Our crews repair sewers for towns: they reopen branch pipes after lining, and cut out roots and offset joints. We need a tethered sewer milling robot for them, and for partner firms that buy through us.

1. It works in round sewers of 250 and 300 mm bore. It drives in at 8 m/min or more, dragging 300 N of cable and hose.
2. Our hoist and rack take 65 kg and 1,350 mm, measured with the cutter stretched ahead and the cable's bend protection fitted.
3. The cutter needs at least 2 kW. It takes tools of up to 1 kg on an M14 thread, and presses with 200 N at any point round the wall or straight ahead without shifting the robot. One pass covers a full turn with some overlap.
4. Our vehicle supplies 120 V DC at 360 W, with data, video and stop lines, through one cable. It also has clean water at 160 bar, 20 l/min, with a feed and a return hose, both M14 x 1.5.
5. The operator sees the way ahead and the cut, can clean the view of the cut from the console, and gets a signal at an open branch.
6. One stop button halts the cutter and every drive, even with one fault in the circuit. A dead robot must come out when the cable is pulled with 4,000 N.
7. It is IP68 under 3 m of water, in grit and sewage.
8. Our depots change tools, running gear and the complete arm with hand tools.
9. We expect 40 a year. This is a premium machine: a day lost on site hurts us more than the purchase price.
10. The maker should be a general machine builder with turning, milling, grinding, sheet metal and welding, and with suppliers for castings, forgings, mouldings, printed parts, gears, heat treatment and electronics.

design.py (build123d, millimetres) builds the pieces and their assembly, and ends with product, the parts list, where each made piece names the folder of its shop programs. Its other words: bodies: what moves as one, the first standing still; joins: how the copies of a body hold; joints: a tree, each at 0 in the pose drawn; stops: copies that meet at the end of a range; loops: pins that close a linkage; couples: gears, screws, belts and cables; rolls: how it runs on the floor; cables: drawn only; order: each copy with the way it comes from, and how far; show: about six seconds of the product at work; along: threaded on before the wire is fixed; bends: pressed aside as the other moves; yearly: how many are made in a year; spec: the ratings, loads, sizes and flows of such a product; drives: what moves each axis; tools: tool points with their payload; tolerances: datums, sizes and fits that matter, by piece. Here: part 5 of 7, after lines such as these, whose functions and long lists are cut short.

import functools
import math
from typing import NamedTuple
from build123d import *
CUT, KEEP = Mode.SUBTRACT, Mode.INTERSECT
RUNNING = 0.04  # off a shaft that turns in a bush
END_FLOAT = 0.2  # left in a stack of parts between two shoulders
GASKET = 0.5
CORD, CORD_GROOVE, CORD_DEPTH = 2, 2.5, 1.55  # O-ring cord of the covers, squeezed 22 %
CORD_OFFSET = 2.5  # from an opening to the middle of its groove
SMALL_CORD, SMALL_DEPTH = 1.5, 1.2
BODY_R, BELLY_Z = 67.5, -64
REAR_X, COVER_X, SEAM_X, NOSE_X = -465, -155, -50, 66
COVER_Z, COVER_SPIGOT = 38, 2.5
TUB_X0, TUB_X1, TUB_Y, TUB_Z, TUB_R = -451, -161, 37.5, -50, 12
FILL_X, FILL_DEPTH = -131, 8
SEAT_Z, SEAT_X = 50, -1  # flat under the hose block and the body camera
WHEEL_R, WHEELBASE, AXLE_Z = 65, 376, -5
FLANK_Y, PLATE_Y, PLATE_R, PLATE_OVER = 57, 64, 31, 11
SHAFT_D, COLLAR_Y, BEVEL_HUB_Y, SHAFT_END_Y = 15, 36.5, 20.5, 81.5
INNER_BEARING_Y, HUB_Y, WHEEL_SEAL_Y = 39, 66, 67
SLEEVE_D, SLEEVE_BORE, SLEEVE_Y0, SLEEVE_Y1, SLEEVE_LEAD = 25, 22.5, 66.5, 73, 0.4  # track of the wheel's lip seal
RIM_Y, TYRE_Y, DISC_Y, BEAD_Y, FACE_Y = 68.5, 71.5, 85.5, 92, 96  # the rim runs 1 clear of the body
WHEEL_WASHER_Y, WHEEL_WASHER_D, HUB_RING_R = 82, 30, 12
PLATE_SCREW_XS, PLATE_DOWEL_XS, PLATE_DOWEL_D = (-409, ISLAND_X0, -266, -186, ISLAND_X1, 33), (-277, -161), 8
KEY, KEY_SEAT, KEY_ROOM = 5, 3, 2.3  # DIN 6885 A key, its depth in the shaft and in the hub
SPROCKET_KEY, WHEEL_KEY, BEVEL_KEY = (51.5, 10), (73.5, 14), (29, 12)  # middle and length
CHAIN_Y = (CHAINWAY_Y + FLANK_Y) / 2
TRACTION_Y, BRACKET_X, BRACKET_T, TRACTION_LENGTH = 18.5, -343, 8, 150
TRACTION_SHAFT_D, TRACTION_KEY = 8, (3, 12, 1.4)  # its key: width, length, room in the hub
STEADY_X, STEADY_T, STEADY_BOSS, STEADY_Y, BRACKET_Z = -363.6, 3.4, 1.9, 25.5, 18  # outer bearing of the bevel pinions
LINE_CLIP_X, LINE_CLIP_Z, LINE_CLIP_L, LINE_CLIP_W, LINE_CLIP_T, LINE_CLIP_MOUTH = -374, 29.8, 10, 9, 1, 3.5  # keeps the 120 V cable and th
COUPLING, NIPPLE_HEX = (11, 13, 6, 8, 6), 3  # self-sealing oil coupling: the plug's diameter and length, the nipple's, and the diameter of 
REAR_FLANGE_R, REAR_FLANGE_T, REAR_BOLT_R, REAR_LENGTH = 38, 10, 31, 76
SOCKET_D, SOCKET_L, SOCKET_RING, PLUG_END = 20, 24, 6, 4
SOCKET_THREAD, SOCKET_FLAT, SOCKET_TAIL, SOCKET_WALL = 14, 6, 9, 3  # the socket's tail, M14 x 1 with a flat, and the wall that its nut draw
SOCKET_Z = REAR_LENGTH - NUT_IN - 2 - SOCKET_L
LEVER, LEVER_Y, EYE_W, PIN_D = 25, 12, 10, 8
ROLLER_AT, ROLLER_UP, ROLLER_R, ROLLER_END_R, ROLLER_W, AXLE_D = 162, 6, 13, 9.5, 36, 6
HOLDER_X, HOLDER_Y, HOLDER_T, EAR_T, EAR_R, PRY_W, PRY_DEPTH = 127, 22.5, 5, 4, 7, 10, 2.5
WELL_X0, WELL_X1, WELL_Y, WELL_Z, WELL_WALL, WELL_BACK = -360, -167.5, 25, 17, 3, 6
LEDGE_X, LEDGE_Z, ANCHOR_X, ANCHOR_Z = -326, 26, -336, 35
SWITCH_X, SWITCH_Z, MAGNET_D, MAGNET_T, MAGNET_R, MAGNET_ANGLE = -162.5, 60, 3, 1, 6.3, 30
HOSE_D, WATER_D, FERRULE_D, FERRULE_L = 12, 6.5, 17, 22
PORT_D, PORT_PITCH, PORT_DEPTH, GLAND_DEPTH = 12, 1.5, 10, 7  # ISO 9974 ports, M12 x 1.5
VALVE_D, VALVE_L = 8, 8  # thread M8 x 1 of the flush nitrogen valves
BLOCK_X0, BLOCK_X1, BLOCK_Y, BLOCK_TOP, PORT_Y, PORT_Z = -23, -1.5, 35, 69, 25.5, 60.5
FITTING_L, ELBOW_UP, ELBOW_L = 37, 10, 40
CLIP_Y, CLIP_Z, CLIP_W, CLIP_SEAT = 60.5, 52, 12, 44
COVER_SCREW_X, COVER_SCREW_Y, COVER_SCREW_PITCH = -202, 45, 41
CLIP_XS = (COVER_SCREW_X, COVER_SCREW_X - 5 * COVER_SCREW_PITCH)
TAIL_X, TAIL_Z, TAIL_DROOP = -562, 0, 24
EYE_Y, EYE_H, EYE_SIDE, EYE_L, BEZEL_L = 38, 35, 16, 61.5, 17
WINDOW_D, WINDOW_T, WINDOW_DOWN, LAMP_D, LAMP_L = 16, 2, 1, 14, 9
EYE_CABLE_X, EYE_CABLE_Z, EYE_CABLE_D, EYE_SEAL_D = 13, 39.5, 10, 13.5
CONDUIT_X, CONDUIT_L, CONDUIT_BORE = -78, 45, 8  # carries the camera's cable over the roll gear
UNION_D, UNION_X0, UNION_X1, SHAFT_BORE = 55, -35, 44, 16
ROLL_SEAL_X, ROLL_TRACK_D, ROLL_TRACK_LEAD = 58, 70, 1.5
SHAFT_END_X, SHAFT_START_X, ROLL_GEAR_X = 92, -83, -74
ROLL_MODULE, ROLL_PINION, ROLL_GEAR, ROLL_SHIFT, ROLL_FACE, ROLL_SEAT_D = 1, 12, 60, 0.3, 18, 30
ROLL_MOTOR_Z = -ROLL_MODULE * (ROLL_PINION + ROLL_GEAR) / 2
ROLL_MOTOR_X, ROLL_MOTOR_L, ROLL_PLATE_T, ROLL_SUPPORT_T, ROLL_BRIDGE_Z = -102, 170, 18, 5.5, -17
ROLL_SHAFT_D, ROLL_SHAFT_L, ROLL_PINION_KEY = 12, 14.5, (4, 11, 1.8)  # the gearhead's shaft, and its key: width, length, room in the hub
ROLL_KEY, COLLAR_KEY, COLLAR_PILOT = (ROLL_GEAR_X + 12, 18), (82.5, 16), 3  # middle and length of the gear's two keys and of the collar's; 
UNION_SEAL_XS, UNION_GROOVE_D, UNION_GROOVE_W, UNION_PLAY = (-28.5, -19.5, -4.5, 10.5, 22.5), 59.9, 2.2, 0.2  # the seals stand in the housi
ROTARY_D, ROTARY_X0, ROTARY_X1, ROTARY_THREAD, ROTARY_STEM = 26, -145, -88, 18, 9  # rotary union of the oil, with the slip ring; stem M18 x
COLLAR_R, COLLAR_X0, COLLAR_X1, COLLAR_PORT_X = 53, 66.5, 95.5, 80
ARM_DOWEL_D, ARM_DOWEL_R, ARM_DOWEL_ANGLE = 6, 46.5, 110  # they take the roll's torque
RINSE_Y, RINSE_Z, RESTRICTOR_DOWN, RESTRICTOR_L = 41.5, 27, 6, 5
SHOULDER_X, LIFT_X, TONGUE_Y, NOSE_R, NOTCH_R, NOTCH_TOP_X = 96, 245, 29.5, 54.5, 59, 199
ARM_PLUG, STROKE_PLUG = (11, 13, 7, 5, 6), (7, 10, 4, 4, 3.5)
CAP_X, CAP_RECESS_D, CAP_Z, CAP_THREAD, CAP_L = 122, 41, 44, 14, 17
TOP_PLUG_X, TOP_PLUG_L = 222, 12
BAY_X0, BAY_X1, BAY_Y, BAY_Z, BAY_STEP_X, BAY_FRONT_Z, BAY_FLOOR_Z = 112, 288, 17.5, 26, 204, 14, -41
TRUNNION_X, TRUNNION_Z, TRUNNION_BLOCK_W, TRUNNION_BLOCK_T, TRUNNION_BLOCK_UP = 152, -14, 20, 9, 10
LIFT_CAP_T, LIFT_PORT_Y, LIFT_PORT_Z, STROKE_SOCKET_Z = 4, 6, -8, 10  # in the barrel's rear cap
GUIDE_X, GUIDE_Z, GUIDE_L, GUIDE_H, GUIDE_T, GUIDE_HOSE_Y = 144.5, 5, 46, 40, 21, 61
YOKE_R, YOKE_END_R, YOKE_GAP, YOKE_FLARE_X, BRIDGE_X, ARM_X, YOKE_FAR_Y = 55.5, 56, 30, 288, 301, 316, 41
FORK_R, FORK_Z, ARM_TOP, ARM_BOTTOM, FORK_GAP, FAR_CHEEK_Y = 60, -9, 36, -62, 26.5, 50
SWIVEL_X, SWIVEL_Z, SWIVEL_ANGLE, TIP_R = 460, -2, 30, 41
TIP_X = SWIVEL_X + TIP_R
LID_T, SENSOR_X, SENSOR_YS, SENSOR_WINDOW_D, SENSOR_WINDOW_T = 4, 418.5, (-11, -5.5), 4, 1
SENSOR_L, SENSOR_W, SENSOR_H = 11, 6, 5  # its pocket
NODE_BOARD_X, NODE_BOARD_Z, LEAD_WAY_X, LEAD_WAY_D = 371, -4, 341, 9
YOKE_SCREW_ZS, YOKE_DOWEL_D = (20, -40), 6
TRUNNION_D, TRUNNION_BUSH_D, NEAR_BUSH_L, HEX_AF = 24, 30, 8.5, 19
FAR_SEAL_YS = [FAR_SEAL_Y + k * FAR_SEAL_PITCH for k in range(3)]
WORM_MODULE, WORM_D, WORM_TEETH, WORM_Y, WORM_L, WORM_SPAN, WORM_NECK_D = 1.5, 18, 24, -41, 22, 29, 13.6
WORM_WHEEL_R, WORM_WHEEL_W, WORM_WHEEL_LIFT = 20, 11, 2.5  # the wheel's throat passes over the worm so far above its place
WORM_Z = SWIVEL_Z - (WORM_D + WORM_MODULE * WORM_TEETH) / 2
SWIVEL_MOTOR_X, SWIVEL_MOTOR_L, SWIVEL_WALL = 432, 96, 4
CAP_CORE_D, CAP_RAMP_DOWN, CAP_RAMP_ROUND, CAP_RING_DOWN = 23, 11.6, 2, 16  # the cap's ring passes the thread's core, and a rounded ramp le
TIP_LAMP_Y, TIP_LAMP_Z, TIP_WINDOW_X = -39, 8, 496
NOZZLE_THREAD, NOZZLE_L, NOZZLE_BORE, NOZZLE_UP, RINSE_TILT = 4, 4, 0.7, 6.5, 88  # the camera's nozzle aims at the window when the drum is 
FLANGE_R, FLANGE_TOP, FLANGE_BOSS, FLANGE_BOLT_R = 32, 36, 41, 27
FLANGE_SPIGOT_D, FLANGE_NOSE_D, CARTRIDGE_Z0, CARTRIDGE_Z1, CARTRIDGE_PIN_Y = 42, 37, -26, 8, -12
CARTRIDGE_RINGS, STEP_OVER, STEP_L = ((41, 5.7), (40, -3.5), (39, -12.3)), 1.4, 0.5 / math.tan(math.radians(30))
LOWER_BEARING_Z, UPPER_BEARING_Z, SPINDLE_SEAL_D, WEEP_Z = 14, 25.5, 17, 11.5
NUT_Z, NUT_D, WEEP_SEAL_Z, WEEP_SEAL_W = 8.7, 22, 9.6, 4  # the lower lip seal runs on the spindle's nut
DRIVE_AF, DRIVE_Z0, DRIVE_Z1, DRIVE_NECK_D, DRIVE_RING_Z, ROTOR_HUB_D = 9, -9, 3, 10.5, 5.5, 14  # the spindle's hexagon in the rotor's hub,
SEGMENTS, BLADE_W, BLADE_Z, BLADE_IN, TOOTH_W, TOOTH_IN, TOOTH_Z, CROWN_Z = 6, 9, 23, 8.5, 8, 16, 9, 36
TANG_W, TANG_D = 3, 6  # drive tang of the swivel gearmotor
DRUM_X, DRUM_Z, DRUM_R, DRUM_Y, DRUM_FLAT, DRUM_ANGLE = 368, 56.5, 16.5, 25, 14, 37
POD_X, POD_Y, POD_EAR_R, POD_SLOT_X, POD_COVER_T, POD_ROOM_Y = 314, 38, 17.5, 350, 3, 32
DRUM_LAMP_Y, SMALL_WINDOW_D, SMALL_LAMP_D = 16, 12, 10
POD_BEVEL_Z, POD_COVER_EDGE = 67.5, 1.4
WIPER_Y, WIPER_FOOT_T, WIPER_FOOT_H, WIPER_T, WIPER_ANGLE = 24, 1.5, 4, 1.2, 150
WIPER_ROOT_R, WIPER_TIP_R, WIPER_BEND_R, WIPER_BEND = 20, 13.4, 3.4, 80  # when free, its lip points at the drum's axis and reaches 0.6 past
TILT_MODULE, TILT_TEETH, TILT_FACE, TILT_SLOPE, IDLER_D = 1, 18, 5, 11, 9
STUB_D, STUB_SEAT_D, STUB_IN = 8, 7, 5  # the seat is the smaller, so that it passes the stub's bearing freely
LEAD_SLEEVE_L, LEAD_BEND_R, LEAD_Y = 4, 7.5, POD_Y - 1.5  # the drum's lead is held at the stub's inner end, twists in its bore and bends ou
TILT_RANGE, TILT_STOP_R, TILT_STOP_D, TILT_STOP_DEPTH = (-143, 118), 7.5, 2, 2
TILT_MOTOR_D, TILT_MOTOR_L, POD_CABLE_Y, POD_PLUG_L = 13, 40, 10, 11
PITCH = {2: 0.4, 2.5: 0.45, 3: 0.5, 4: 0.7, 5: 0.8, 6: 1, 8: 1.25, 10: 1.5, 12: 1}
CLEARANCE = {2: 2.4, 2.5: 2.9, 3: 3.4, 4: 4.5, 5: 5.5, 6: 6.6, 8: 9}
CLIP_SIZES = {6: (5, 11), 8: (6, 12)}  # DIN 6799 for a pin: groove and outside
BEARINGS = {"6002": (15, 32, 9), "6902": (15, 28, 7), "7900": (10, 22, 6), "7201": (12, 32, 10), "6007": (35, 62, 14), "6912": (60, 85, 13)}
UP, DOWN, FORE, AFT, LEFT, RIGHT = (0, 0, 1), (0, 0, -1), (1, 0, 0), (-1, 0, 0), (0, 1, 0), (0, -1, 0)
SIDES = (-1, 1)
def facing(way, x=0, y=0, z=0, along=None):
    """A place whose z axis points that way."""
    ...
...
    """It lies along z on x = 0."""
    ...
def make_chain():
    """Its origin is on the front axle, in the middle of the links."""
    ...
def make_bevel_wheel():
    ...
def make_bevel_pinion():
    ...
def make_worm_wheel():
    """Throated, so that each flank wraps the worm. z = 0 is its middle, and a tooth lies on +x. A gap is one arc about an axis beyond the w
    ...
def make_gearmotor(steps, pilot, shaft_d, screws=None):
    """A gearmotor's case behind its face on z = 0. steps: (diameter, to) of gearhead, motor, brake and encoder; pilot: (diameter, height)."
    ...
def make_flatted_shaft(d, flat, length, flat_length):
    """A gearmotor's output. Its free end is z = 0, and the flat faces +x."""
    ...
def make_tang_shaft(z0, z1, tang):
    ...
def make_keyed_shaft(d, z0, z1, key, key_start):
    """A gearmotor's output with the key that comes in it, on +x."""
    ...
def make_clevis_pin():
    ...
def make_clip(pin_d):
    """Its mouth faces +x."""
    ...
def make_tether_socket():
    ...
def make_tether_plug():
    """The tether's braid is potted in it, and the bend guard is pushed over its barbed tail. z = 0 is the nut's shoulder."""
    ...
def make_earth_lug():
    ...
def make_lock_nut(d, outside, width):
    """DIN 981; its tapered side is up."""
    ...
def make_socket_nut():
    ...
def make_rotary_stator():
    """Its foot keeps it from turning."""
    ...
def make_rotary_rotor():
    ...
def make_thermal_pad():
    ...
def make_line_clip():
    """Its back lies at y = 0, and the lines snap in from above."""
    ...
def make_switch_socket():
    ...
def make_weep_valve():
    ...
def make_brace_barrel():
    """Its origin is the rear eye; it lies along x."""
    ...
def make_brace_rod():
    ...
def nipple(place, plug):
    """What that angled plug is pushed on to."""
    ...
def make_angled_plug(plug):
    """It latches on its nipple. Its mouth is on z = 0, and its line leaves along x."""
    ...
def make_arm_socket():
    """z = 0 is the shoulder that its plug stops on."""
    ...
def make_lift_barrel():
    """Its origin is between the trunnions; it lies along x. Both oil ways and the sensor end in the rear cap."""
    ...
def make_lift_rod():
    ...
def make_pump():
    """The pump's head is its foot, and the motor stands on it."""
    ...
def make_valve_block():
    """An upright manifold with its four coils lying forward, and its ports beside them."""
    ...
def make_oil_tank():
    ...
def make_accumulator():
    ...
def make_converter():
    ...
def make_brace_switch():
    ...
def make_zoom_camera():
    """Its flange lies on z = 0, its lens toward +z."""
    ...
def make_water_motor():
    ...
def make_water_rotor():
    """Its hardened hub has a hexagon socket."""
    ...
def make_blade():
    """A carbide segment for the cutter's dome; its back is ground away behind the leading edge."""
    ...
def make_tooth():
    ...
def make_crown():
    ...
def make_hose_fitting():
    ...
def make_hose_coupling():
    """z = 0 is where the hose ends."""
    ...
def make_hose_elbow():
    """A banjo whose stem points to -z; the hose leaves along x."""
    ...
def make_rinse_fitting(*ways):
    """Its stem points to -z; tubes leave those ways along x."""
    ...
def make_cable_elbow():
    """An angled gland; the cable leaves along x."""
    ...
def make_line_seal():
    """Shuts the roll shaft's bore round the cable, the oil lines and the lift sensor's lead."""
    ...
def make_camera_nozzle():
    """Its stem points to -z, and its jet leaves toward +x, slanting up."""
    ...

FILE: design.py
def make_wiper():
    """A squeegee strip, with its lip bent aside by the drum's back. The lip straightens on to the flat, and sweeps the windows as they are tilted past it."""
    straight = WIPER_ROOT_R - WIPER_TIP_R - WIPER_T / 2 - WIPER_BEND_R * math.radians(WIPER_BEND)
    with BuildSketch() as lip:
        with BuildLine() as middle:
            bend = CenterArc((WIPER_ROOT_R, -WIPER_BEND_R), WIPER_BEND_R, 90, WIPER_BEND)
            Line(bend @ 1, bend @ 1 + straight * (bend % 1))
        SlotArc(middle.wire(), WIPER_T)
    with BuildPart() as wiper:
        foot = oblong(POD_SLOT_X, POD_SLOT_X + WIPER_FOOT_T, POD_BEVEL_Z - WIPER_FOOT_H, POD_BEVEL_Z)
        across(foot + Pos(DRUM_X, DRUM_Z) * Rot(0, 0, WIPER_ANGLE) * lip.sketch, -WIPER_Y, WIPER_Y)
    return wiper.part


def make_branch_sensor():
    with BuildPart() as sensor:
        upward(oblong(0.1 - SENSOR_W / 2, SENSOR_W / 2 - 0.1, 0.1 - SENSOR_L / 2, SENSOR_L / 2 - 0.1, 2), 0.5, SENSOR_H)
    return sensor.part


@functools.cache
def make_screw_plug(d, length):
    """A plug, or a flush valve, with a hexagon socket."""
    with BuildPart() as plug:
        turned((0, -length), (d / 2, -length, C(0.7)), (d / 2, 0), (8.5, 0), (8.5, 3, C(0.5)), (0, 3))
        upward(hexagon(d / 2), -1, 3, CUT)
    return plug.part


def make_filling_valve():
    with BuildPart() as valve:
        turned((1, -7), (5, -7, C(0.7)), (5, 0), (3.8, 0), (3.8, 7, C(0.5)), (1, 7))
        upward(hexagon(11) - disc(1), 0, 3)
    return valve.part


def make_oil_nipple(length, tail=0):
    """Its M6 stem is so long."""
    with BuildPart() as fitting:
        upward(disc(3), -length, 0)
        upward(disc(2), -length - tail, 0)
        upward(disc(1), -length - tail, 0, CUT)
        upward(hexagon(8), 0, NIPPLE_HEX)
        nipple(Pos(0, 0, NIPPLE_HEX), COUPLING)
    return fitting.part


def make_hose(side):
    """A carriage hose, from its fitting on the hose block through both clips to the tail."""
    start = BLOCK_X0 - FITTING_L
    tail = polar(1, 180 + TAIL_DROOP)
    end = Vector(TAIL_X, side * CLIP_Y, TAIL_Z)
    with BuildPart() as hose:
        with BuildLine() as way:
            first = Line((start + FERRULE_L - 6, side * PORT_Y, PORT_Z), (start - 2, side * PORT_Y, PORT_Z))
            clipped = Line((CLIP_XS[0] + CLIP_W, side * CLIP_Y, CLIP_Z), (CLIP_XS[1] - CLIP_W, side * CLIP_Y, CLIP_Z))
            last = Line(end - Vector(tail[0], 0, tail[1]) * 18, end)
            Spline(first @ 1, (-104, side * 30.5, PORT_Z), (-146, side * 46, PORT_Z - 0.5), clipped @ 0, tangents=(AFT, AFT))
            Spline(clipped @ 1, last @ 0, tangents=(AFT, last % 0))
        with BuildSketch(Plane(first @ 0, z_dir=AFT)):
            Circle(HOSE_D / 2)
            Circle(WATER_D / 2, mode=CUT)
        sweep(path=way.wire())
    return hose.part


def make_hose_clip():
    """Its origin is under the screw; the hose lies toward +y."""
    y, z = CLIP_Y - COVER_SCREW_Y, CLIP_Z - CLIP_SEAT
    with BuildPart() as clip:
        along(disc(z, y, z) - disc(HOSE_D / 2, y, z), -CLIP_W / 2, CLIP_W / 2)
        upward(outline((-CLIP_W / 2, -4.5, 4.4), (CLIP_W / 2, -4.5, 4.4), (CLIP_W / 2, y), (-CLIP_W / 2, y)), 0, 1)
        bores([Pos(0, 0, 1)], (CLEARANCE[4], 1))
    return clip.part


# ---------------------------------------------------------------- assembly


def copies(shape, places):
    return [BODY * place * shape for place in places]


def screwed(screws):
    return copies(make_screw(screws.standard, screws.d, screws.length), screws.places)


def cartridge_ring(n):
    bore, z = CARTRIDGE_RINGS[n]
    return BODY * HEAD * Pos(0, 0, z) * make_o_ring(bore - 2 * SMALL_CORD, SMALL_CORD)


def on(places, z=0, x=0):
    return [place * Pos(x, 0, z) for place in places]


SWIVEL_SIDES = [facing((0, side, 0), SWIVEL_X, 0, SWIVEL_Z, along=UP) for side in SIDES]
ROLL_BEARINGS = on([ROLL_AXIS], UNION_X1), on([ROLL_AXIS], UNION_X0 - BEARINGS["6007"][2])
WORM_BEARINGS = on([WORM_AXIS], -WORM_SPAN / 2 - BEARINGS["7900"][2]) + on([WORM_AXIS], WORM_SPAN / 2)
SPINDLE_BEARINGS = on([HEAD], LOWER_BEARING_Z) + on([HEAD], UPPER_BEARING_Z)
SWIVEL_MOTOR = facing(FORE, SWIVEL_MOTOR_X, WORM_Y, WORM_Z)
TILT_MOTOR = facing(RIGHT, TILT_TRAIN[2][0], -POD_ROOM_Y + 1, TILT_TRAIN[2][1])

TILT_STUBS = [facing((0, side, 0), DRUM_X, side * (DRUM_Y - STUB_IN), DRUM_Z) for side in SIDES]
TIP_LAMP = facing(FORE, TIP_WINDOW_X - WINDOW_T, TIP_LAMP_Y, TIP_LAMP_Z)
FACE_RINGS, LEAD_RINGS = [facing(DOWN, x, y, SEAT_Z) for x, y in DROPS] + RETURN_PORTS, [MOTOR_LEAD, POD_LEAD, POD_FOOT]
SOCKET = TAIL * Pos(0, 0, SOCKET_Z)
WORM_WHEEL = HEAD * facing(RIGHT, 0, WORM_Y)
ROLLER_AXLE = BRACE * facing(LEFT, -ROLLER_AT, -HOLDER_Y, ROLLER_UP, along=DOWN)
CLEVIS_PINS = [facing(LEFT, x, -LEVER_Y, z, along=UP) for x, z in ((ANCHOR_X, ANCHOR_Z), LEVER_END)]
ROLL_OUTPUT = ROLL_MOTOR * Rot(0, 0, 180 / ROLL_PINION)
LIFT_NIPPLES = [LIFT_RAM * port for port in LIFT_PORTS]
OIL_PLUGS = on([*LIFT_NIPPLES, BULKHEAD], NIPPLE_HEX)
CORD_SUNK, SMALL_SUNK = CORD / 2 - (CORD - CORD_DEPTH) / 2, SMALL_DEPTH / 2
TRACTION_CASE = ((36, 50), (35, 120), (32, TRACTION_LENGTH)), (20.96, 2), TRACTION_SHAFT_D
ROLL_CASE = ((42, 70), (35, 140), (32, ROLL_MOTOR_L)), (25.96, 2), ROLL_SHAFT_D
SWIVEL_CASE = ((22, 32), (21.8, 72), (20, SWIVEL_MOTOR_L)), (9.96, 1.5), TANG_D
TILT_CASE = ((TILT_MOTOR_D, 32), (12, TILT_MOTOR_L)), None, 3

if __name__ == "__main__":
    assembly = Compound(children=[
        BODY * make_carriage_housing(),  # Carriage housing-1
        BODY * make_front_housing(),  # Front housing-1
        BODY * make_top_cover(),  # Top cover-1
        *copies(make_side_plate(), on(FLANKS, FLANK_Y)),  # Side plate
        BODY * TAIL * make_rear_block(),  # Rear block-1
        *copies(make_plug_nut(), on([TAIL], REAR_LENGTH)),  # Plug nut
        *copies(make_bend_guard(), on([TAIL], REAR_LENGTH)),  # Bend guard
        *copies(make_tether_plug(), on([TAIL], REAR_LENGTH)),  # Tether plug
        *copies(make_tether_socket(), [SOCKET]),  # Tether socket
        *copies(make_socket_nut(), on([SOCKET], -SOCKET_WALL)),  # Socket nut
        *copies(make_o_ring(17.5, SMALL_CORD), on([SOCKET], SOCKET_RING)),  # Socket ring
        *copies(make_cord_ring(TUB, CORD, CORD_GROOVE / 2), [Pos(0, 0, COVER_Z - CORD_SUNK)]),  # Cover seal
        *copies(make_cord_ring(CHAMBER, CORD), [Plane.YZ.offset(SEAM_X - CORD_SUNK).location]),  # Seam seal
        *copies(make_cord_ring(PLATE_CORD, CORD), on(FLANKS, FLANK_Y + CORD_SUNK)),  # Plate seal
        *copies(make_o_ring(7, SMALL_CORD), on(PLATE_RINGS, SMALL_SUNK)),  # Plate ring
        *copies(make_o_ring(38, CORD), on([TAIL], CORD_SUNK)),  # Rear seal
        *copies(make_rod(5, 16, 0.5), on(SEAM_DOWELS, -8)),  # Seam dowel
        *copies(make_rod(PLATE_DOWEL_D, 16, 0.5), on(PLATE_DOWELS, PLATE_Y - FLANK_Y - 16)),  # Plate dowel
        *copies(make_filling_valve(), [facing(UP, FILL_X, 0, BODY_R - FILL_DEPTH)]),  # Filling valve
        *screwed(COVER_SCREWS),  # Cover screw
        *screwed(PLATE_SCREWS),  # Plate screw
        *screwed(TIE_SCREWS),  # Tie screw
        *screwed(REAR_SCREWS),  # Rear screw
        *screwed(FLANK_SCREW),  # Flank screw

        *copies(make_rear_shaft(), REAR_AXLES),  # Rear shaft
        *copies(make_front_shaft(), FRONT_AXLES),  # Front shaft
        *copies(make_sprocket(), on(AXLES, CHAIN_Y)),  # Sprocket
        *copies(make_chain(), on(FLANKS, CHAIN_Y)),  # Chain
        *copies(make_key(SPROCKET_KEY[1]), on(AXLES, SPROCKET_KEY[0], SHAFT_D / 2 - KEY_SEAT)),  # Sprocket key
        *copies(make_key(WHEEL_KEY[1]), on(AXLES, WHEEL_KEY[0], SHAFT_D / 2 - KEY_SEAT)),  # Wheel key
        *copies(make_key(BEVEL_KEY[1]), on(REAR_AXLES, BEVEL_KEY[0], SHAFT_D / 2 - KEY_SEAT)),  # Bevel key
        *copies(make_inner_ring("6902"), on(AXLES, INNER_BEARING_Y)),  # Housing bearing inner
        *copies(make_outer_ring("6902"), on(AXLES, INNER_BEARING_Y)),  # Housing bearing outer
        *copies(make_inner_ring("6002"), on(AXLES, FLANK_Y)),  # Plate bearing inner
        *copies(make_outer_ring("6002"), on(AXLES, FLANK_Y)),  # Plate bearing outer
        *copies(make_ring(SLEEVE_D, 35, 5, 0.3), on(AXLES, WHEEL_SEAL_Y)),  # Wheel seal
        *copies(make_wheel_hub(), AXLES),  # Wheel hub
        *copies(make_seal_sleeve(), AXLES),  # Seal sleeve
        *copies(make_wheel_disc(), AXLES),  # Wheel disc
        *copies(make_tyre(), on(AXLES, (TYRE_Y + FACE_Y - 1) / 2)),  # Tyre
        *copies(make_o_ring(2 * HUB_RING_R - SMALL_CORD, SMALL_CORD), on(AXLES, WHEEL_WASHER_Y - SMALL_SUNK)),  # Hub ring
        *copies(make_ring(6.4, WHEEL_WASHER_D, 2), on(AXLES, WHEEL_WASHER_Y) + on([WORM_WHEEL], WORM_WHEEL_W / 2)),  # Hub washer
        *copies(make_ring(6.7, 11, 1), on(AXLES, WHEEL_WASHER_Y + 2)),  # Bonded washer
        *screwed(HUB_SCREWS),  # Hub screw
        *screwed(WHEEL_SCREWS),  # Wheel screw
        *copies(make_bevel_wheel(), on(REAR_AXLES, TRACTION_Y)),  # Bevel wheel
        *screwed(BEVEL_SCREWS),  # Bevel screw
        *copies(make_bevel_pinion(), PINIONS),  # Bevel pinion
        *screwed(PINION_SCREWS),  # Pinion screw
        BODY * make_motor_bracket(),  # Motor bracket-1
        BODY * make_pinion_steady(),  # Pinion steady-1
        *copies(make_rod(3, 14, 0.3), on(STEADY_DOWELS, -7.5)),  # Steady dowel
        *screwed(STEADY_SCREWS),  # Steady screw
        *copies(make_gearmotor(*TRACTION_CASE, TRACTION_SCREWS.only(0, 1, 2, 3).seen_from(TRACTION[0])), TRACTION),  # Traction gearmotor
        *copies(make_keyed_shaft(TRACTION_SHAFT_D, STEADY_X + WHEELBASE + END_FLOAT, 47, TRACTION_KEY, 19), PINIONS),  # Traction output
        *screwed(TRACTION_SCREWS),  # Traction screw
        *screwed(BRACKET_SCREWS),  # Bracket screw

        BODY * make_tray(),  # Tray-1
        *copies(make_thermal_pad(), THERMAL_PADS),  # Thermal pad
        *copies(make_control_board(), [CONTROL_BOARD]),  # Control board
        *copies(make_drive_board(), [DRIVE_BOARD]),  # Drive board
        *copies(make_converter(), [CONVERTER]),  # Converter
        *copies(make_earth_lug(), [EARTH]),  # Earth lug
        BODY * make_pump(),  # Oil pump-1
        BODY * make_valve_block(),  # Valve block-1
        BODY * make_oil_tank(),  # Oil tank-1
        BODY * make_accumulator(),  # Accumulator-1
        *copies(make_angled_plug(COUPLING), OIL_PLUGS),  # Oil plug
        *copies(make_line_clip(), [Pos(LINE_CLIP_X, TUB_Y, LINE_CLIP_Z)]),  # Line clip
        *copies(make_ring(CONDUIT_BORE, EYE_CABLE_D - RUNNING, CONDUIT_L), [facing(FORE, CONDUIT_X, 0, EYE_CABLE_Z)]),  # Conduit
        *screwed(TRAY_SCREWS),  # Tray screw
        *screwed(BOARD_SCREWS),  # Board screw
        *screwed(CONVERTER_SCREWS),  # Converter screw
        *screwed(EARTH_SCREW),  # Earth screw
        *screwed(PUMP_SCREWS),  # Pump screw
        *screwed(VALVE_SCREWS),  # Valve screw
        *screwed(LANE_SCREWS),  # Vessel screw

        BODY * BRACE * make_brace(),  # Brace-1
        BODY * BRACE * make_roller_holder(),  # Roller holder-1
        *copies(make_roller(), [BRACE * facing(LEFT, -ROLLER_AT, 0, ROLLER_UP)]),  # Roller
        *copies(make_roller_axle(), [ROLLER_AXLE]),  # Roller axle
        *copies(make_clip(AXLE_D), on([ROLLER_AXLE], 2 * HOLDER_Y + 0.12)),  # Axle clip
        *copies(make_hinge_pin(), [BRACE * facing(LEFT)]),  # Hinge pin
        BODY * make_anchor(),  # Anchor-1
        BODY * BRACE_RAM * make_brace_barrel(),  # Brace barrel-1
        *copies(make_brace_rod(), on([BRACE_RAM], x=BRACE_REACH)),  # Brace rod
        *copies(make_clevis_pin(), CLEVIS_PINS),  # Clevis pin
        *copies(make_clip(PIN_D), on(CLEVIS_PINS, 2 * LEVER_Y + 0.12)),  # Clevis clip
        *copies(make_brace_switch(), [Pos(SWITCH_X, 0, SWITCH_Z)]),  # Brace switch
        *copies(make_rod(MAGNET_D, MAGNET_T), on([MAGNET], -MAGNET_T)),  # Brace magnet
        *copies(make_switch_socket(), [SWITCH_PLUG]),  # Switch socket
        *copies(make_o_ring(3.2, 1), [Pos(SWITCH_X, 0, SWITCH_Z - 0.4)]),  # Switch ring
        *copies(make_oil_nipple(WELL_BACK, 4), [BULKHEAD]),  # Bulkhead nipple
        *screwed(ANCHOR_SCREWS),  # Anchor screw
        *screwed(HINGE_SCREWS),  # Hinge screw
        *screwed(HOLDER_SCREWS),  # Holder screw
        *screwed(SWITCH_SCREWS),  # Switch screw

        BODY * make_hose_block(),  # Hose block-1
        *copies(make_hose_fitting(), HOSE_STARTS),  # Hose fitting
        BODY * make_hose(-1),  # Return hose-1
        BODY * make_hose(1),  # Feed hose-1
        *copies(make_hose_coupling(), HOSE_ENDS),  # Hose coupling
        *copies(make_hose_clip(), [Location((x, side * COVER_SCREW_Y, CLIP_SEAT), (0, 0, 90 - side * 90)) for side in SIDES for x in CLIP_XS]),  # Hose clip
        *copies(make_o_ring(7, SMALL_CORD), on(FACE_RINGS, -SMALL_SUNK)),  # Port ring
        *screwed(BLOCK_SCREWS),  # Block screw
        BODY * EYE * make_camera_housing(),  # Camera housing-1
        BODY * EYE * make_camera_bezel(),  # Camera bezel-1
        *copies(make_bezel_gasket(), [EYE * Plane.YZ.offset(-BEZEL_L).location]),  # Bezel gasket
        *copies(make_o_ring(EYE_SEAL_D, SMALL_CORD), [Pos(EYE_CABLE_X, 0, SEAT_Z + SMALL_SUNK)]),  # Camera seal
        *copies(make_zoom_camera(), on([EYE * EYE_WINDOWS[0]], GASKET - BEZEL_L)),  # Zoom camera
        *copies(make_rod(WINDOW_D, WINDOW_T), on([EYE * place for place in EYE_WINDOWS], -WINDOW_DOWN - WINDOW_T) + [TIP_LAMP] + on([DRUM], DRUM_FLAT - 0.3 - WINDOW_T)),  # Window
        *copies(make_rod(LAMP_D, LAMP_L, 0.5), on([EYE * place for place in EYE_WINDOWS[1:]], -WINDOW_DOWN - WINDOW_T - LAMP_L) + on([TIP_LAMP], -LAMP_L)),  # Lamp
        *screwed(EYE_SCREWS),  # Camera screw
        *screwed(BEZEL_SCREWS),  # Bezel screw
        *screwed(ZOOM_SCREWS),  # Zoom screw

        BODY * make_roll_shaft(),  # Roll shaft-1
        BODY * make_collar(),  # Collar-1
        BODY * make_line_seal(),  # Line seal-1
        BODY * make_gland_follower(),  # Gland follower-1
        *screwed(GLAND_SCREWS),  # Gland screw
        BODY * make_rotary_stator(),  # Rotary stator-1
        BODY * make_rotary_rotor(),  # Rotary rotor-1
        *screwed(ROTARY_SCREW),  # Rotary screw
        *copies(make_key(COLLAR_KEY[1]), on(ROLL_KEYS[:1], COLLAR_KEY[0], UNION_D / 2 - KEY_SEAT)),  # Collar key
        *copies(make_inner_ring("6912"), ROLL_BEARINGS[0]),  # Front roll bearing inner
        *copies(make_outer_ring("6912"), ROLL_BEARINGS[0]),  # Front roll bearing outer
        *copies(make_inner_ring("6007"), ROLL_BEARINGS[1]),  # Rear roll bearing inner
        *copies(make_outer_ring("6007"), ROLL_BEARINGS[1]),  # Rear roll bearing outer
        *copies(make_ring(ROLL_TRACK_D, BEARINGS["6912"][1], 8, 0.5), on([ROLL_AXIS], ROLL_SEAL_X)),  # Roll seal
        *copies(make_ring(UNION_D, UNION_GROOVE_D, 2.1, 0.2), [ROLL_AXIS * Pos(0, 0, x - 1.05) for x in UNION_SEAL_XS]),  # Union ring
        *copies(make_roll_gear(), on([ROLL_AXIS], ROLL_GEAR_X)),  # Roll gear
        *copies(make_key(ROLL_KEY[1]), on(ROLL_KEYS, ROLL_KEY[0], ROLL_SEAT_D / 2 - KEY_SEAT)),  # Roll key
        *copies(make_lock_nut(ROLL_SEAT_D, 45, 7), on([ROLL_AXIS], ROLL_GEAR_X - 7)),  # Lock nut
        *copies(make_roll_pinion(), on([ROLL_OUTPUT], ROLL_GEAR_X - ROLL_MOTOR_X)),  # Roll pinion
        BODY * make_roll_bridge(),  # Roll bridge-1
        BODY * make_pinion_support(),  # Pinion support-1
        *copies(make_pinion_bush(), [facing(AFT, ROLL_MOTOR_X + ROLL_PLATE_T, 0, ROLL_MOTOR_Z)]),  # Pinion bush
        *copies(make_rod(4, 20, 0.4), on(ROLL_DOWELS, -7)),  # Bridge dowel
        *copies(make_gearmotor(*ROLL_CASE, ROLL_MOTOR_SCREWS.seen_from(ROLL_MOTOR)), [ROLL_MOTOR]),  # Roll gearmotor
        *copies(make_keyed_shaft(ROLL_SHAFT_D, -6, ROLL_SHAFT_L, ROLL_PINION_KEY, 3), [ROLL_OUTPUT]),  # Roll output
        *screwed(ROLL_MOTOR_SCREWS),  # Roll motor screw
        *screwed(ROLL_BRIDGE_SCREWS),  # Bridge screw
        *screwed(COLLAR_SCREWS),  # Collar screw
        *screwed(CLOCK_SCREW),  # Clock screw
        *screwed(GALLERY_PLUGS),  # Gallery plug
        *copies(make_hose_elbow(), ELBOWS + [FEED_ELBOW]),  # Hose elbow
        *copies(make_rinse_fitting(1), RINSE_ELBOWS),  # Rinse elbow
        *copies(make_ring(0.4, 5, RESTRICTOR_L, 0.5), on(RINSE_ELBOWS[:1], -RESTRICTOR_DOWN - RESTRICTOR_L)),  # Restrictor
        *copies(make_rinse_fitting(*SIDES), [RINSE_TEE]),  # Rinse tee

        BODY * make_shoulder(),  # Shoulder-1
        *copies(make_rod(ARM_DOWEL_D, 16, 0.5), on(ARM_DOWELS, -8.5)),  # Shoulder dowel
        *copies(make_arm_socket(), [ARM_SOCKET]),  # Arm socket
        *copies(make_angled_plug(ARM_PLUG), [ARM_SOCKET]),  # Arm plug
        *copies(make_angled_plug(STROKE_PLUG), [LIFT_RAM * STROKE_SOCKET]),  # Stroke plug
        *copies(make_ring(6, 9.3, 10, 0.5), on([ARM_CABLE_WAY], -22)),  # Grommet
        BODY * make_belly_cover(),  # Belly cover-1

        *copies(make_trunnion_block(), [Location((TRUNNION_X, side * BAY_Y, TRUNNION_Z), (0, 0, 90 - side * 90)) for side in SIDES]),  # Trunnion block
        *copies(make_bleed_cap(), [Location((CAP_X, 0, CAP_Z), (0, 0, 5))]),  # Bleed cap
        *copies(make_screw_plug(PORT_D, TOP_PLUG_L), [facing(UP, TOP_PLUG_X, 0, COLLAR_R - 4.5)]),  # Shoulder plug
        BODY * GUIDE * make_hose_guide(),  # Hose guide-1
        *copies(make_guide_plate(), on([GUIDE], GUIDE_T)),  # Guide plate
        *copies(make_pivot_bush(), [facing((0, -side, 0), LIFT_X, side * (YOKE_GAP - 0.1)) for side in SIDES]),  # Pivot bush
        *copies(make_pivot_pin(), [PIVOT_PIN]),  # Pivot pin
        *copies(make_crank_pin(), [CRANK_PIN]),  # Crank pin
        BODY * LIFT_RAM * make_lift_barrel(),  # Lift barrel-1
        *copies(make_lift_rod(), on([LIFT_RAM], x=LIFT_REACH)),  # Lift rod
        *copies(make_oil_nipple(LIFT_CAP_T), LIFT_NIPPLES),  # Lift nipple
        *screwed(SHOULDER_SCREWS),  # Shoulder screw
        *screwed(BELLY_SCREWS),  # Belly screw
        *screwed(GUIDE_SCREWS),  # Guide screw
        *screwed(PIN_SCREWS),  # Pin screw

        BODY * make_yoke(),  # Yoke-1
        BODY * make_arm_block(),  # Arm block-1
        BODY * make_near_cheek(),  # Near cheek-1
        BODY * make_far_cheek(),  # Far cheek-1
        BODY * make_arm_lid(),  # Arm lid-1
        BODY * make_sensor_bar(),  # Sensor bar-1
        *copies(make_branch_sensor(), [BRANCH_SENSOR]),  # Branch sensor
        *copies(make_rod(SENSOR_WINDOW_D - RUNNING, SENSOR_WINDOW_T), on(SENSOR_WINDOWS, -SENSOR_WINDOW_T)),  # Sensor window
        *copies(make_camera_nozzle(), [CAMERA_NOZZLE]),  # Camera nozzle
        *copies(make_ring(NOZZLE_BORE, NOZZLE_THREAD, NOZZLE_L, 0.4), on([FORK_NOZZLE], -NOZZLE_L)),  # Fork nozzle
        BODY * GEAR_COVER * make_gear_cover(),  # Gear cover-1
        *copies(make_gear_gasket(), [GEAR_COVER]),  # Gear gasket
        *copies(make_near_bush(), on(SWIVEL_SIDES[:1], BUSH_Y)),  # Near bush
        *copies(make_far_bush(), on(SWIVEL_SIDES[1:], BUSH_Y)),  # Far bush
        *copies(make_o_ring(23.5, SMALL_CORD), on(SWIVEL_SIDES[:1], BUSH_Y + NEAR_BUSH_L / 2) + [SWIVEL_SIDES[1] * Pos(0, 0, y) for y in FAR_SEAL_YS]),  # Trunnion ring
        *copies(make_cord_ring(NODE_ROOM, SMALL_CORD, CORD_OFFSET - 0.3), [Plane.XZ.offset(SMALL_SUNK - FORK_GAP).location]),  # Node seal
        *copies(make_cord_ring(PLUG_BAY, SMALL_CORD), [Pos(0, 0, ARM_TOP - LID_T - SMALL_SUNK)]),  # Lid seal
        *copies(make_o_ring(22.4, SMALL_CORD), [facing(FORE, ARM_X + SMALL_SUNK, WORM_Y, WORM_Z)]),  # Motor bore ring
        *copies(make_screw_plug(VALVE_D, VALVE_L), [LID_VALVE, POD_VALVE]),  # Flush valve
        *copies(make_o_ring(LEAD_WAY_D, SMALL_CORD), on(LEAD_RINGS, -SMALL_SUNK)),  # Lead ring
        *copies(make_rod(LEAD_WAY_D - RUNNING, POD_PLUG_L, 0.3), on([POD_LEAD], -POD_PLUG_L)),  # Pod socket
        *copies(make_rod(LEAD_WAY_D - RUNNING, POD_PLUG_L, 0.3), [POD_LEAD]),  # Pod plug
        *copies(make_cable_elbow(), [ARM_GLAND]),  # Cable gland
        *copies(make_rod(4, 12, 0.4), on(CHEEK_DOWELS, -6.5)),  # Cheek dowel
        *copies(make_rod(YOKE_DOWEL_D, 16, 0.5), on(YOKE_DOWELS, -8)),  # Yoke dowel
        *copies(make_worm(), [WORM_AXIS]),  # Worm
        *copies(make_worm_wheel(), [WORM_WHEEL]),  # Worm wheel
        *screwed(WORM_WHEEL_SCREW),  # Worm wheel screw
        *copies(make_worm_cap(), [facing(FORE, TIP_X, WORM_Y, WORM_Z)]),  # Worm cap
        *copies(make_o_ring(19, SMALL_CORD), [facing(FORE, TIP_X - CAP_RING_DOWN, WORM_Y, WORM_Z)]),  # Cap ring
        *copies(make_inner_ring("7900"), WORM_BEARINGS),  # Worm bearing inner
        *copies(make_outer_ring("7900"), WORM_BEARINGS),  # Worm bearing outer
        *copies(make_gearmotor(*SWIVEL_CASE, SWIVEL_MOTOR_SCREWS.seen_from(SWIVEL_MOTOR)), [SWIVEL_MOTOR]),  # Swivel gearmotor
        *copies(make_tang_shaft(-6, 7, 5), [SWIVEL_MOTOR]),  # Swivel output
        *copies(make_ring(5.3, 10, 1), [facing(FORE, TIP_X, *list(BUMPER_SCREW.places[0].position)[1:])]),  # Bumper washer
        *screwed(YOKE_SCREWS),  # Yoke screw
        *screwed(NEAR_CHEEK_SCREWS),  # Long cheek screw
        *screwed(CHEEK_SCREWS),  # Cheek screw
        *screwed(LID_SCREWS),  # Lid screw
        *screwed(BAR_SCREWS),  # Bar screw
        *screwed(SPARE_SCREWS),  # Accessory screw
        *screwed(LAMP_SCREWS),  # Lamp screw
        *screwed(BUMPER_SCREW),  # Bumper screw
        *screwed(NODE_SCREWS),  # Node screw
        *screwed(SWIVEL_MOTOR_SCREWS),  # Swivel motor screw
        *screwed(GEAR_COVER_SCREWS),  # Gear cover screw
        *screwed(RETURN_PLUG),  # Return plug
        *screwed(FEED_PLUG),  # Feed plug

        BODY * HEAD * make_motor_housing(),  # Motor housing-1
        BODY * HEAD * make_motor_flange(),  # Motor flange-1
        BODY * HEAD * make_water_motor(),  # Water motor-1
        BODY * HEAD * make_water_rotor(),  # Water rotor-1
        BODY * HEAD * make_spindle(),  # Spindle-1
        *copies(make_inner_ring("7201"), SPINDLE_BEARINGS),  # Spindle bearing inner
        *copies(make_outer_ring("7201"), SPINDLE_BEARINGS),  # Spindle bearing outer
        *copies(make_ring(SPINDLE_SEAL_D, BEARINGS["7201"][1], 5, 0.3), on([HEAD], FLANGE_BOSS - 5)),  # Spindle seal
        *copies(make_ring(NUT_D, BEARINGS["7201"][1], WEEP_SEAL_W, 0.3), on([HEAD], WEEP_SEAL_Z)),  # Weep seal
        *copies(make_o_ring(8.5, 1), on([HEAD], DRIVE_RING_Z)),  # Drive ring
        *copies(make_o_ring(FLANGE_SPIGOT_D - 2 * SMALL_CORD, SMALL_CORD), on([HEAD], 22)),  # Flange ring
        cartridge_ring(0),  # Upper cartridge ring-1
        cartridge_ring(1),  # Cartridge ring-1
        cartridge_ring(2),  # Lower cartridge ring-1
        BODY * HEAD * make_spindle_nut(),  # Spindle nut-1
        *copies(make_weep_valve(), [WEEP_VALVE, *DRAINS]),  # Weep valve
        BODY * CUTTER * make_cutter_body(),  # Cutter body-1
        *copies(make_blade(), [CUTTER * Rot(0, 0, 60 * k + 30) for k in range(SEGMENTS)]),  # Cutter blade
        *copies(make_tooth(), [CUTTER * Rot(0, 0, 60 * k) for k in range(SEGMENTS)]),  # Cutter tooth
        BODY * CUTTER * make_crown(),  # Cutter crown-1
        *screwed(FLANGE_SCREWS),  # Flange screw
        *screwed(TRUNNION_PLUGS),  # Trunnion plug

        BODY * make_pod_housing(),  # Pod housing-1
        BODY * make_pod_near_cover(),  # Pod near cover-1
        BODY * make_pod_far_cover(),  # Pod far cover-1
        BODY * make_wiper(),  # Wiper-1
        *copies(make_pod_gasket(), [Plane.XZ.offset(y).location for y in (POD_Y - GASKET, -POD_Y)]),  # Pod gasket
        BODY * DRUM * make_drum(),  # Drum-1
        *copies(make_rod(LAMP_D, LAMP_L, 0.5), on([DRUM], DRUM_FLAT - 0.3 - WINDOW_T - LAMP_L)),  # Board camera
        *copies(make_rod(SMALL_WINDOW_D, WINDOW_T), on([DRUM * place for place in DRUM_LAMPS], -0.3 - WINDOW_T)),  # Small window
        *copies(make_rod(SMALL_LAMP_D, 6, 0.5), on([DRUM * place for place in DRUM_LAMPS], -0.3 - WINDOW_T - 6)),  # Small lamp
        *copies(make_tilt_stub(), TILT_STUBS[:1]),  # Tilt stub
        *copies(make_lead_stub(), TILT_STUBS[1:]),  # Lead stub
        *copies(make_ring(2.5, 4.3, LEAD_SLEEVE_L, 0.3), TILT_STUBS[1:]),  # Lead sleeve
        *copies(make_o_ring(6.2, 1), on(TILT_STUBS, 8.65)),  # Stub ring
        *copies(make_idler_pin(), TILT_GEARS[1:2]),  # Idler pin
        *copies(make_rod(TILT_STOP_D, 8, 0.2), on([TILT_STOP], -8.5)),  # Tilt stop
        *copies(make_tilt_gear(), TILT_GEARS[:2]),  # Tilt gear
        *copies(make_tilt_pinion(), TILT_GEARS[2:]),  # Tilt pinion
        *copies(make_gearmotor(*TILT_CASE), [TILT_MOTOR]),  # Tilt gearmotor
        *copies(make_flatted_shaft(3, 0.98, 12.5, 5), [TILT_GEARS[2] * facing(DOWN, z=TILT_FACE)]),  # Tilt output
        *screwed(TILT_MOTOR_SCREW),  # Tilt motor screw
        *screwed(POD_SCREWS),  # Pod screw
        *screwed(POD_COVER_SCREWS),  # Pod cover screw
    ])


# ---------------------------------------------------------------- product

STAINLESS, FREE_STAINLESS, ALUMINIUM, BRONZE = "stainless steel 304", "stainless steel 303", "aluminium 6061-T6", "phosphor bronze"
BRIGHT, DARK_BRONZE, PALE_BRONZE, BLACK = "stainless steel", "#8a6f50 anodised aluminium", "#ab9a7c anodised aluminium", "#202226 anodised aluminium"
MADE = {
    (STAINLESS, BRIGHT): ["Carriage housing", "Front housing", "Top cover", "Brace", "Roller holder", "Anchor", "Hose block", "Collar", "Motor housing", "Guide plate", "Belly cover"],
    (FREE_STAINLESS, BRIGHT): ["Rear block", "Rear shaft", "Front shaft", "Roller axle", "Bleed cap", "Worm cap", "Motor flange", "Gland follower"],
    ("stainless steel 420", BRIGHT): ["Pivot pin", "Crank pin", "Spindle", "Spindle nut", "Seal sleeve", "Roll shaft"],
    (ALUMINIUM, "aluminium"): ["Motor bracket", "Roll bridge", "Tray"],
    (ALUMINIUM, "#d4d6d9 anodised aluminium"): ["Camera housing", "Camera bezel", "Pod housing", "Pod near cover", "Pod far cover", "Drum"],
    (ALUMINIUM, BLACK): ["Side plate", "Plug nut"],
    (ALUMINIUM, DARK_BRONZE): ["Shoulder"],
    (ALUMINIUM, PALE_BRONZE): ["Yoke", "Arm block", "Near cheek", "Far cheek", "Gear cover"],
    (ALUMINIUM, "#4d463c anodised aluminium"): ["Arm lid"],
    (ALUMINIUM, "#b5a48c anodised aluminium"): ["Wheel hub", "Wheel disc"],
    ("steel C45", "blackened steel"): ["Sprocket"],
    ("steel C45", "#1f8fe0 paint"): ["Cutter body"],
    ("alloy steel 42CrMo4", "steel"): ["Worm"],
    ("case-hardening steel 16MnCr5", "steel"): ["Roll gear", "Roll pinion"],
    (BRONZE, "bronze"): ["Hinge pin", "Pinion support", "Pinion steady", "Pinion bush", "Trunnion block", "Pivot bush", "Near bush", "Far bush", "Tilt stub", "Lead stub", "Idler pin"],
    ("brass C360", "brass"): ["Tilt gear", "Tilt pinion"],
    ("acetal (POM)", "black plastic"): ["Roller", "Hose guide"],
    ("phenolic laminate", "black plastic"): ["Sensor bar"],
    ("rubber NR", "black rubber"): ["Tyre"],
    ("rubber NBR", "black rubber"): ["Bend guard", "Bezel gasket", "Gear gasket", "Pod gasket"],
    ("FR4", "green"): ["Control board", "Drive board"],
}
SCREW_SETS = {
    "Cover screw": COVER_SCREWS, "Plate screw": PLATE_SCREWS, "Tie screw": TIE_SCREWS, "Rear screw": REAR_SCREWS, "Hub screw": HUB_SCREWS, "Wheel screw": WHEEL_SCREWS,
    "Bevel screw": BEVEL_SCREWS, "Pinion screw": PINION_SCREWS, "Traction screw": TRACTION_SCREWS, "Bracket screw": BRACKET_SCREWS, "Tray screw": TRAY_SCREWS, "Board screw": BOARD_SCREWS,
    "Converter screw": CONVERTER_SCREWS, "Earth screw": EARTH_SCREW, "Pump screw": PUMP_SCREWS, "Anchor screw": ANCHOR_SCREWS, "Hinge screw": HINGE_SCREWS, "Holder screw": HOLDER_SCREWS,
    "Switch screw": SWITCH_SCREWS, "Block screw": BLOCK_SCREWS, "Camera screw": EYE_SCREWS, "Bezel screw": BEZEL_SCREWS, "Zoom screw": ZOOM_SCREWS,
    "Roll motor screw": ROLL_MOTOR_SCREWS, "Bridge screw": ROLL_BRIDGE_SCREWS, "Collar screw": COLLAR_SCREWS, "Clock screw": CLOCK_SCREW, "Gallery plug": GALLERY_PLUGS,
    "Shoulder screw": SHOULDER_SCREWS, "Belly screw": BELLY_SCREWS, "Guide screw": GUIDE_SCREWS, "Pin screw": PIN_SCREWS, "Yoke screw": YOKE_SCREWS,
    "Long cheek screw": NEAR_CHEEK_SCREWS, "Cheek screw": CHEEK_SCREWS, "Lid screw": LID_SCREWS, "Bar screw": BAR_SCREWS, "Accessory screw": SPARE_SCREWS,
    "Lamp screw": LAMP_SCREWS, "Bumper screw": BUMPER_SCREW, "Node screw": NODE_SCREWS, "Swivel motor screw": SWIVEL_MOTOR_SCREWS, "Gear cover screw": GEAR_COVER_SCREWS,
    "Return plug": RETURN_PLUG, "Feed plug": FEED_PLUG, "Flange screw": FLANGE_SCREWS, "Trunnion plug": TRUNNION_PLUGS, "Tilt motor screw": TILT_MOTOR_SCREW,
    "Pod screw": POD_SCREWS, "Pod cover screw": POD_COVER_SCREWS, "Flank screw": FLANK_SCREW, "Steady screw": STEADY_SCREWS, "Rotary screw": ROTARY_SCREW, "Worm wheel screw": WORM_WHEEL_SCREW,
    "Valve screw": VALVE_SCREWS, "Vessel screw": LANE_SCREWS, "Gland screw": GLAND_SCREWS,
}
WHEELS = ["rear right wheel", "rear left wheel", "front right wheel", "front left wheel"]
TRAVEL = 60


def at(x, y, z):
    """A point of the body's frame in the product's."""
    return [round(v, 3) for v in (BODY * Pos(x, y, z)).position]


def toward(way, length=1):
    """A direction of the body's frame in the product's."""
    return [round(v * length, 5) for v in Vector(way).rotate(Axis.Z, BODY.orientation.Z)]


def way_of(place, axis=Axis.Z):
    return [round(v, 5) for v in axis.located(place).direction]


def named(piece, *numbers):
    return [f"{piece}-{n}" for n in numbers]


def firsts(*pieces):
    return [f"{piece}-1" for piece in pieces]


def all_screws(*pieces):
    return [f"{piece}-{n + 1}" for piece in pieces for n in range(len(SCREW_SETS[piece].places))]


def bought(name, finish=BRIGHT, grams=None, **more):
    return {"bought": name, "finish": finish, **({"grams": grams} if grams else {}), **more}


def rubber(name):
    return bought(name, "black rubber", material="rubber NBR")


def thread(male, d, pitch, start, end):
    return {"male": male, "d": d, "pitch": pitch, "from": [round(v, 3) for v in start], "to": [round(v, 3) for v in end]}


def stem(d=PORT_D, pitch=PORT_PITCH, length=PORT_DEPTH):
    return [thread(True, d, pitch, (0, 0, 0), (0, 0, -length))]


def tapped(screws):
    depth = screws.length + 2 * PITCH[screws.d]
    return [thread(False, screws.d, PITCH[screws.d], (p * Pos(0, 0, -screws.grip)).position, (p * Pos(0, 0, -depth)).position) for p in screws.places]


def unit(fixed, moving, name, grams, moving_threads=None, **more):
    """A bought unit that moves; grams: of its fixed and its moving part."""
    return {fixed: bought(name, "dark grey steel", grams[0], **more), moving: bought(name, "steel", grams[1], **({"threads": moving_threads} if moving_threads else {}))}


def bearing(piece, code):
    # Both rings of the 6912 are pressed, which takes up most of its C4 clearance
    kind = {"6007": "ball bearing {}-2RS", "6912": "ball bearing {}-2RS C4", "7900": "angular-contact ball bearing {}", "7201": "stainless angular-contact ball bearing {} B-2RS"}.get(code)
    name = (kind + ", {} x {} x {}").format(code, *BEARINGS[code]) if kind else f"BEARING {code}"
    steel = "stainless steel 420" if name.startswith("stainless") else "bearing steel 100Cr6"
    return {f"{piece} inner": {"bought": name, "material": steel}, f"{piece} outer": {"bought": name, "material": steel}}


def races(piece, n=1):
    return [f"{piece} inner-{n}", f"{piece} outer-{n}"]


PIECES = {
    **{name: {"folder": name.lower().replace(" ", "_"), "material": material, "finish": finish} for (material, finish), names in MADE.items() for name in names},
    **{name: {"bought": f"{screws.standard} M{screws.d}x{screws.length}", "finish": BRIGHT, "material": STAINLESS} for name, screws in SCREW_SETS.items()},
    **bearing("Housing bearing", "6902"), **bearing("Plate bearing", "6002"), **bearing("Front roll bearing", "6912"), **bearing("Rear roll bearing", "6007"),
    **bearing("Worm bearing", "7900"), **bearing("Spindle bearing", "7201"),
    **unit("Traction gearmotor", "Traction output", "DC motor 36 mm, 24 V 60 W, with 100:1 gearhead, brake and encoder", (810, 12), threads=tapped(TRACTION_SCREWS.only(0, 1, 2, 3).seen_from(TRACTION[0]))),

    **unit("Roll gearmotor", "Roll output", "DC motor 42 mm, 24 V 60 W, with 196:1 gearhead, brake and multiturn absolute encoder", (1000, 20), threads=tapped(ROLL_MOTOR_SCREWS.seen_from(ROLL_MOTOR))),
    **unit("Swivel gearmotor", "Swivel output", "DC motor 22 mm, 24 V 20 W, with 157:1 gearhead, brake and multiturn absolute encoder", (195, 3), threads=tapped(SWIVEL_MOTOR_SCREWS.seen_from(SWIVEL_MOTOR))),
    **unit("Tilt gearmotor", "Tilt output", "DC motor 13 mm, 24 V 1 W, with 1119:1 gearhead and encoder", (32, 0.7)),
    **unit(
        "Lift barrel", "Lift rod", "stainless hydraulic cylinder 25/12 x 60, 160 bar, trunnion mount, with position sensor; its socket and both ports are in the rear cap", (260, 130),
        threads=[thread(False, 6, 0.75, port.position, (port * Pos(0, 0, -LIFT_CAP_T - 0.5)).position) for port in LIFT_PORTS],
    ),
    **unit("Brace barrel", "Brace rod", "stainless hydraulic cylinder 25/12 x 25, 160 bar, eye mount, pulling, with return spring", (150, 140)),
    **unit("Water motor", "Water rotor", "water-hydraulic vane motor, stepped cartridge 41/40/39 with hexagon socket 9, 160 bar, 15 l/min, 2.5 kW at 10,000 rpm", (150, 50)),
    **unit(
        "Rotary stator", "Rotary rotor", "rotary union 26 mm, two oil passages 160 bar, with slip ring 12 x 2 A, stem M18x1.5", (150, 40),
        moving_threads=[thread(True, ROTARY_THREAD, 1.5, (SHAFT_START_X, 0, 0), (SHAFT_START_X + ROTARY_STEM, 0, 0))],
    ),
    "Worm wheel": bought("throated worm wheel m1.5 z24, one start, aluminium bronze, hexagon bore 19", "bronze", 60),
    "Bevel wheel": bought("bevel gear m1.5 z32, bore 15 with keyway, hardened", "steel", 95, threads=[thread(False, 4, 0.7, (0, -SHAFT_D / 2, 5), (0, -12, 5))]),
    "Bevel pinion": bought("bevel gear m1.5 z16, bore 8 with keyway, hardened", "steel", 20, threads=[thread(False, 3, 0.5, (0, 4, 29), (0, 8.5, 29))]),
    "Chain": bought("roller chain ISO 606 05B-1, 108 links", "steel", 155),  # greased, at fixed centres: the wall of its way takes the slack
    "Sprocket key": bought(f"parallel key DIN 6885 A 5x5x{SPROCKET_KEY[1]}", "steel"),
    "Wheel key": bought(f"parallel key DIN 6885 A 5x5x{WHEEL_KEY[1]}", "steel"),
    "Bevel key": bought(f"parallel key DIN 6885 A 5x5x{BEVEL_KEY[1]}", "steel"),
    "Roll key": bought(f"parallel key DIN 6885 A 5x5x{ROLL_KEY[1]}", "steel"),
    "Collar key": bought(f"stainless parallel key DIN 6885 A 5x5x{COLLAR_KEY[1]}"),
    "Lock nut": bought("lock nut KM6, M30x1.5", "steel", 43, threads=[thread(False, ROLL_SEAT_D, 1.5, (0, 0, 0), (0, 0, 7))]),
    "Shoulder screw": bought(
        "cone-point set screw ISO 4027 M10x16", material=STAINLESS, threads=stem(SHOULDER_SCREWS.d, PITCH[10], SHOULDER_SCREWS.length - (1 - CONE_TIP) * SHOULDER_SCREWS.d / 2),
    ),  # at 14 N m the four draw 19 kN, which holds the faces shut to 390 N m
    "Socket nut": bought("panel nut M14x1", "brass", 3, threads=[thread(False, SOCKET_THREAD, 1, (0, 0, 0), (0, 0, -3))]),
    "Hub washer": bought(f"large washer 6.4 x {WHEEL_WASHER_D} x 2"),
    "Bonded washer": bought("bonded sealing washer M6, stainless with NBR lip"),
    "Bumper washer": {"bought": "ISO7089 M5"},
    "Seam dowel": {"bought": "ISO2338 5x16"},
    "Cheek dowel": {"bought": "ISO2338 4x12"},
    "Bridge dowel": {"bought": "ISO2338 4x20"},
    "Plate dowel": {"bought": f"ISO2338 {PLATE_DOWEL_D}x16", "finish": BRIGHT, "material": STAINLESS},
    "Yoke dowel": {"bought": f"ISO2338 {YOKE_DOWEL_D}x16", "finish": BRIGHT, "material": STAINLESS},
    "Shoulder dowel": {"bought": f"ISO2338 {ARM_DOWEL_D}x16", "finish": BRIGHT, "material": STAINLESS},
    "Steady dowel": {"bought": "ISO2338 3x14"},
    "Tilt stop": {"bought": f"ISO2338 {TILT_STOP_D}x8", "finish": BRIGHT, "material": STAINLESS},
    "Brace magnet": {"bought": f"MAGNET {MAGNET_D}x{MAGNET_T}"},
    "Clevis pin": bought(f"clevis pin {PIN_D} x {2 * LEVER_Y} with groove, hardened stainless", material="stainless steel 420"),
    "Clevis clip": bought(f"DIN6799 {CLIP_SIZES[PIN_D][0]}", material=STAINLESS),
    "Axle clip": bought(f"DIN6799 {CLIP_SIZES[AXLE_D][0]}", material=STAINLESS),
    "Cover seal": rubber("NBR O-ring 224 x 2"), "Seam seal": rubber("NBR O-ring 96 x 2"), "Plate seal": rubber("NBR O-ring 290 x 2"),
    "Camera seal": rubber(f"ORING {EYE_SEAL_D}x1.5"), "Lead ring": rubber(f"ORING {LEAD_WAY_D}x1.5"), "Node seal": rubber("NBR O-ring 79 x 1.5"), "Lid seal": rubber("NBR O-ring 52 x 1.5"),
    "Rear seal": rubber("ORING 38x2"), "Port ring": rubber("ORING 7x1.5"), "Plate ring": rubber("ORING 7x1.5"), "Socket ring": rubber("ORING 17.5x1.5"),
    "Hub ring": rubber("ORING 22.5x1.5"), "Switch ring": rubber("ORING 3.2x1"), "Drive ring": rubber("ORING 8.5x1"),
    "Upper cartridge ring": rubber("NBR O-ring 38 x 1.5, 90 Shore"), "Cartridge ring": rubber("NBR O-ring 37 x 1.5, 90 Shore"), "Lower cartridge ring": rubber("NBR O-ring 36 x 1.5, 90 Shore"),
    "Trunnion ring": rubber("ORING 23.5x1.5"),  # 90 Shore, for 160 bar
    "Union ring": rubber("rotary lip seal 55 x 59.9 x 2.2, PTFE on an NBR ring, 200 bar"),
    "Motor bore ring": rubber("ORING 22.4x1.5"), "Cap ring": rubber("ORING 19x1.5"), "Flange ring": rubber("ORING 39x1.5"), "Stub ring": rubber("ORING 6.2x1"),
    "Wheel seal": rubber("NBR lip seal 25 x 35 x 5"), "Roll seal": rubber("NBR lip seal 70 x 85 x 8"), "Spindle seal": bought("FKM lip seal 17 x 32 x 5", "black rubber", material="rubber FKM"),
    "Weep seal": bought("FKM lip seal 22 x 32 x 4", "black rubber", material="rubber FKM"),
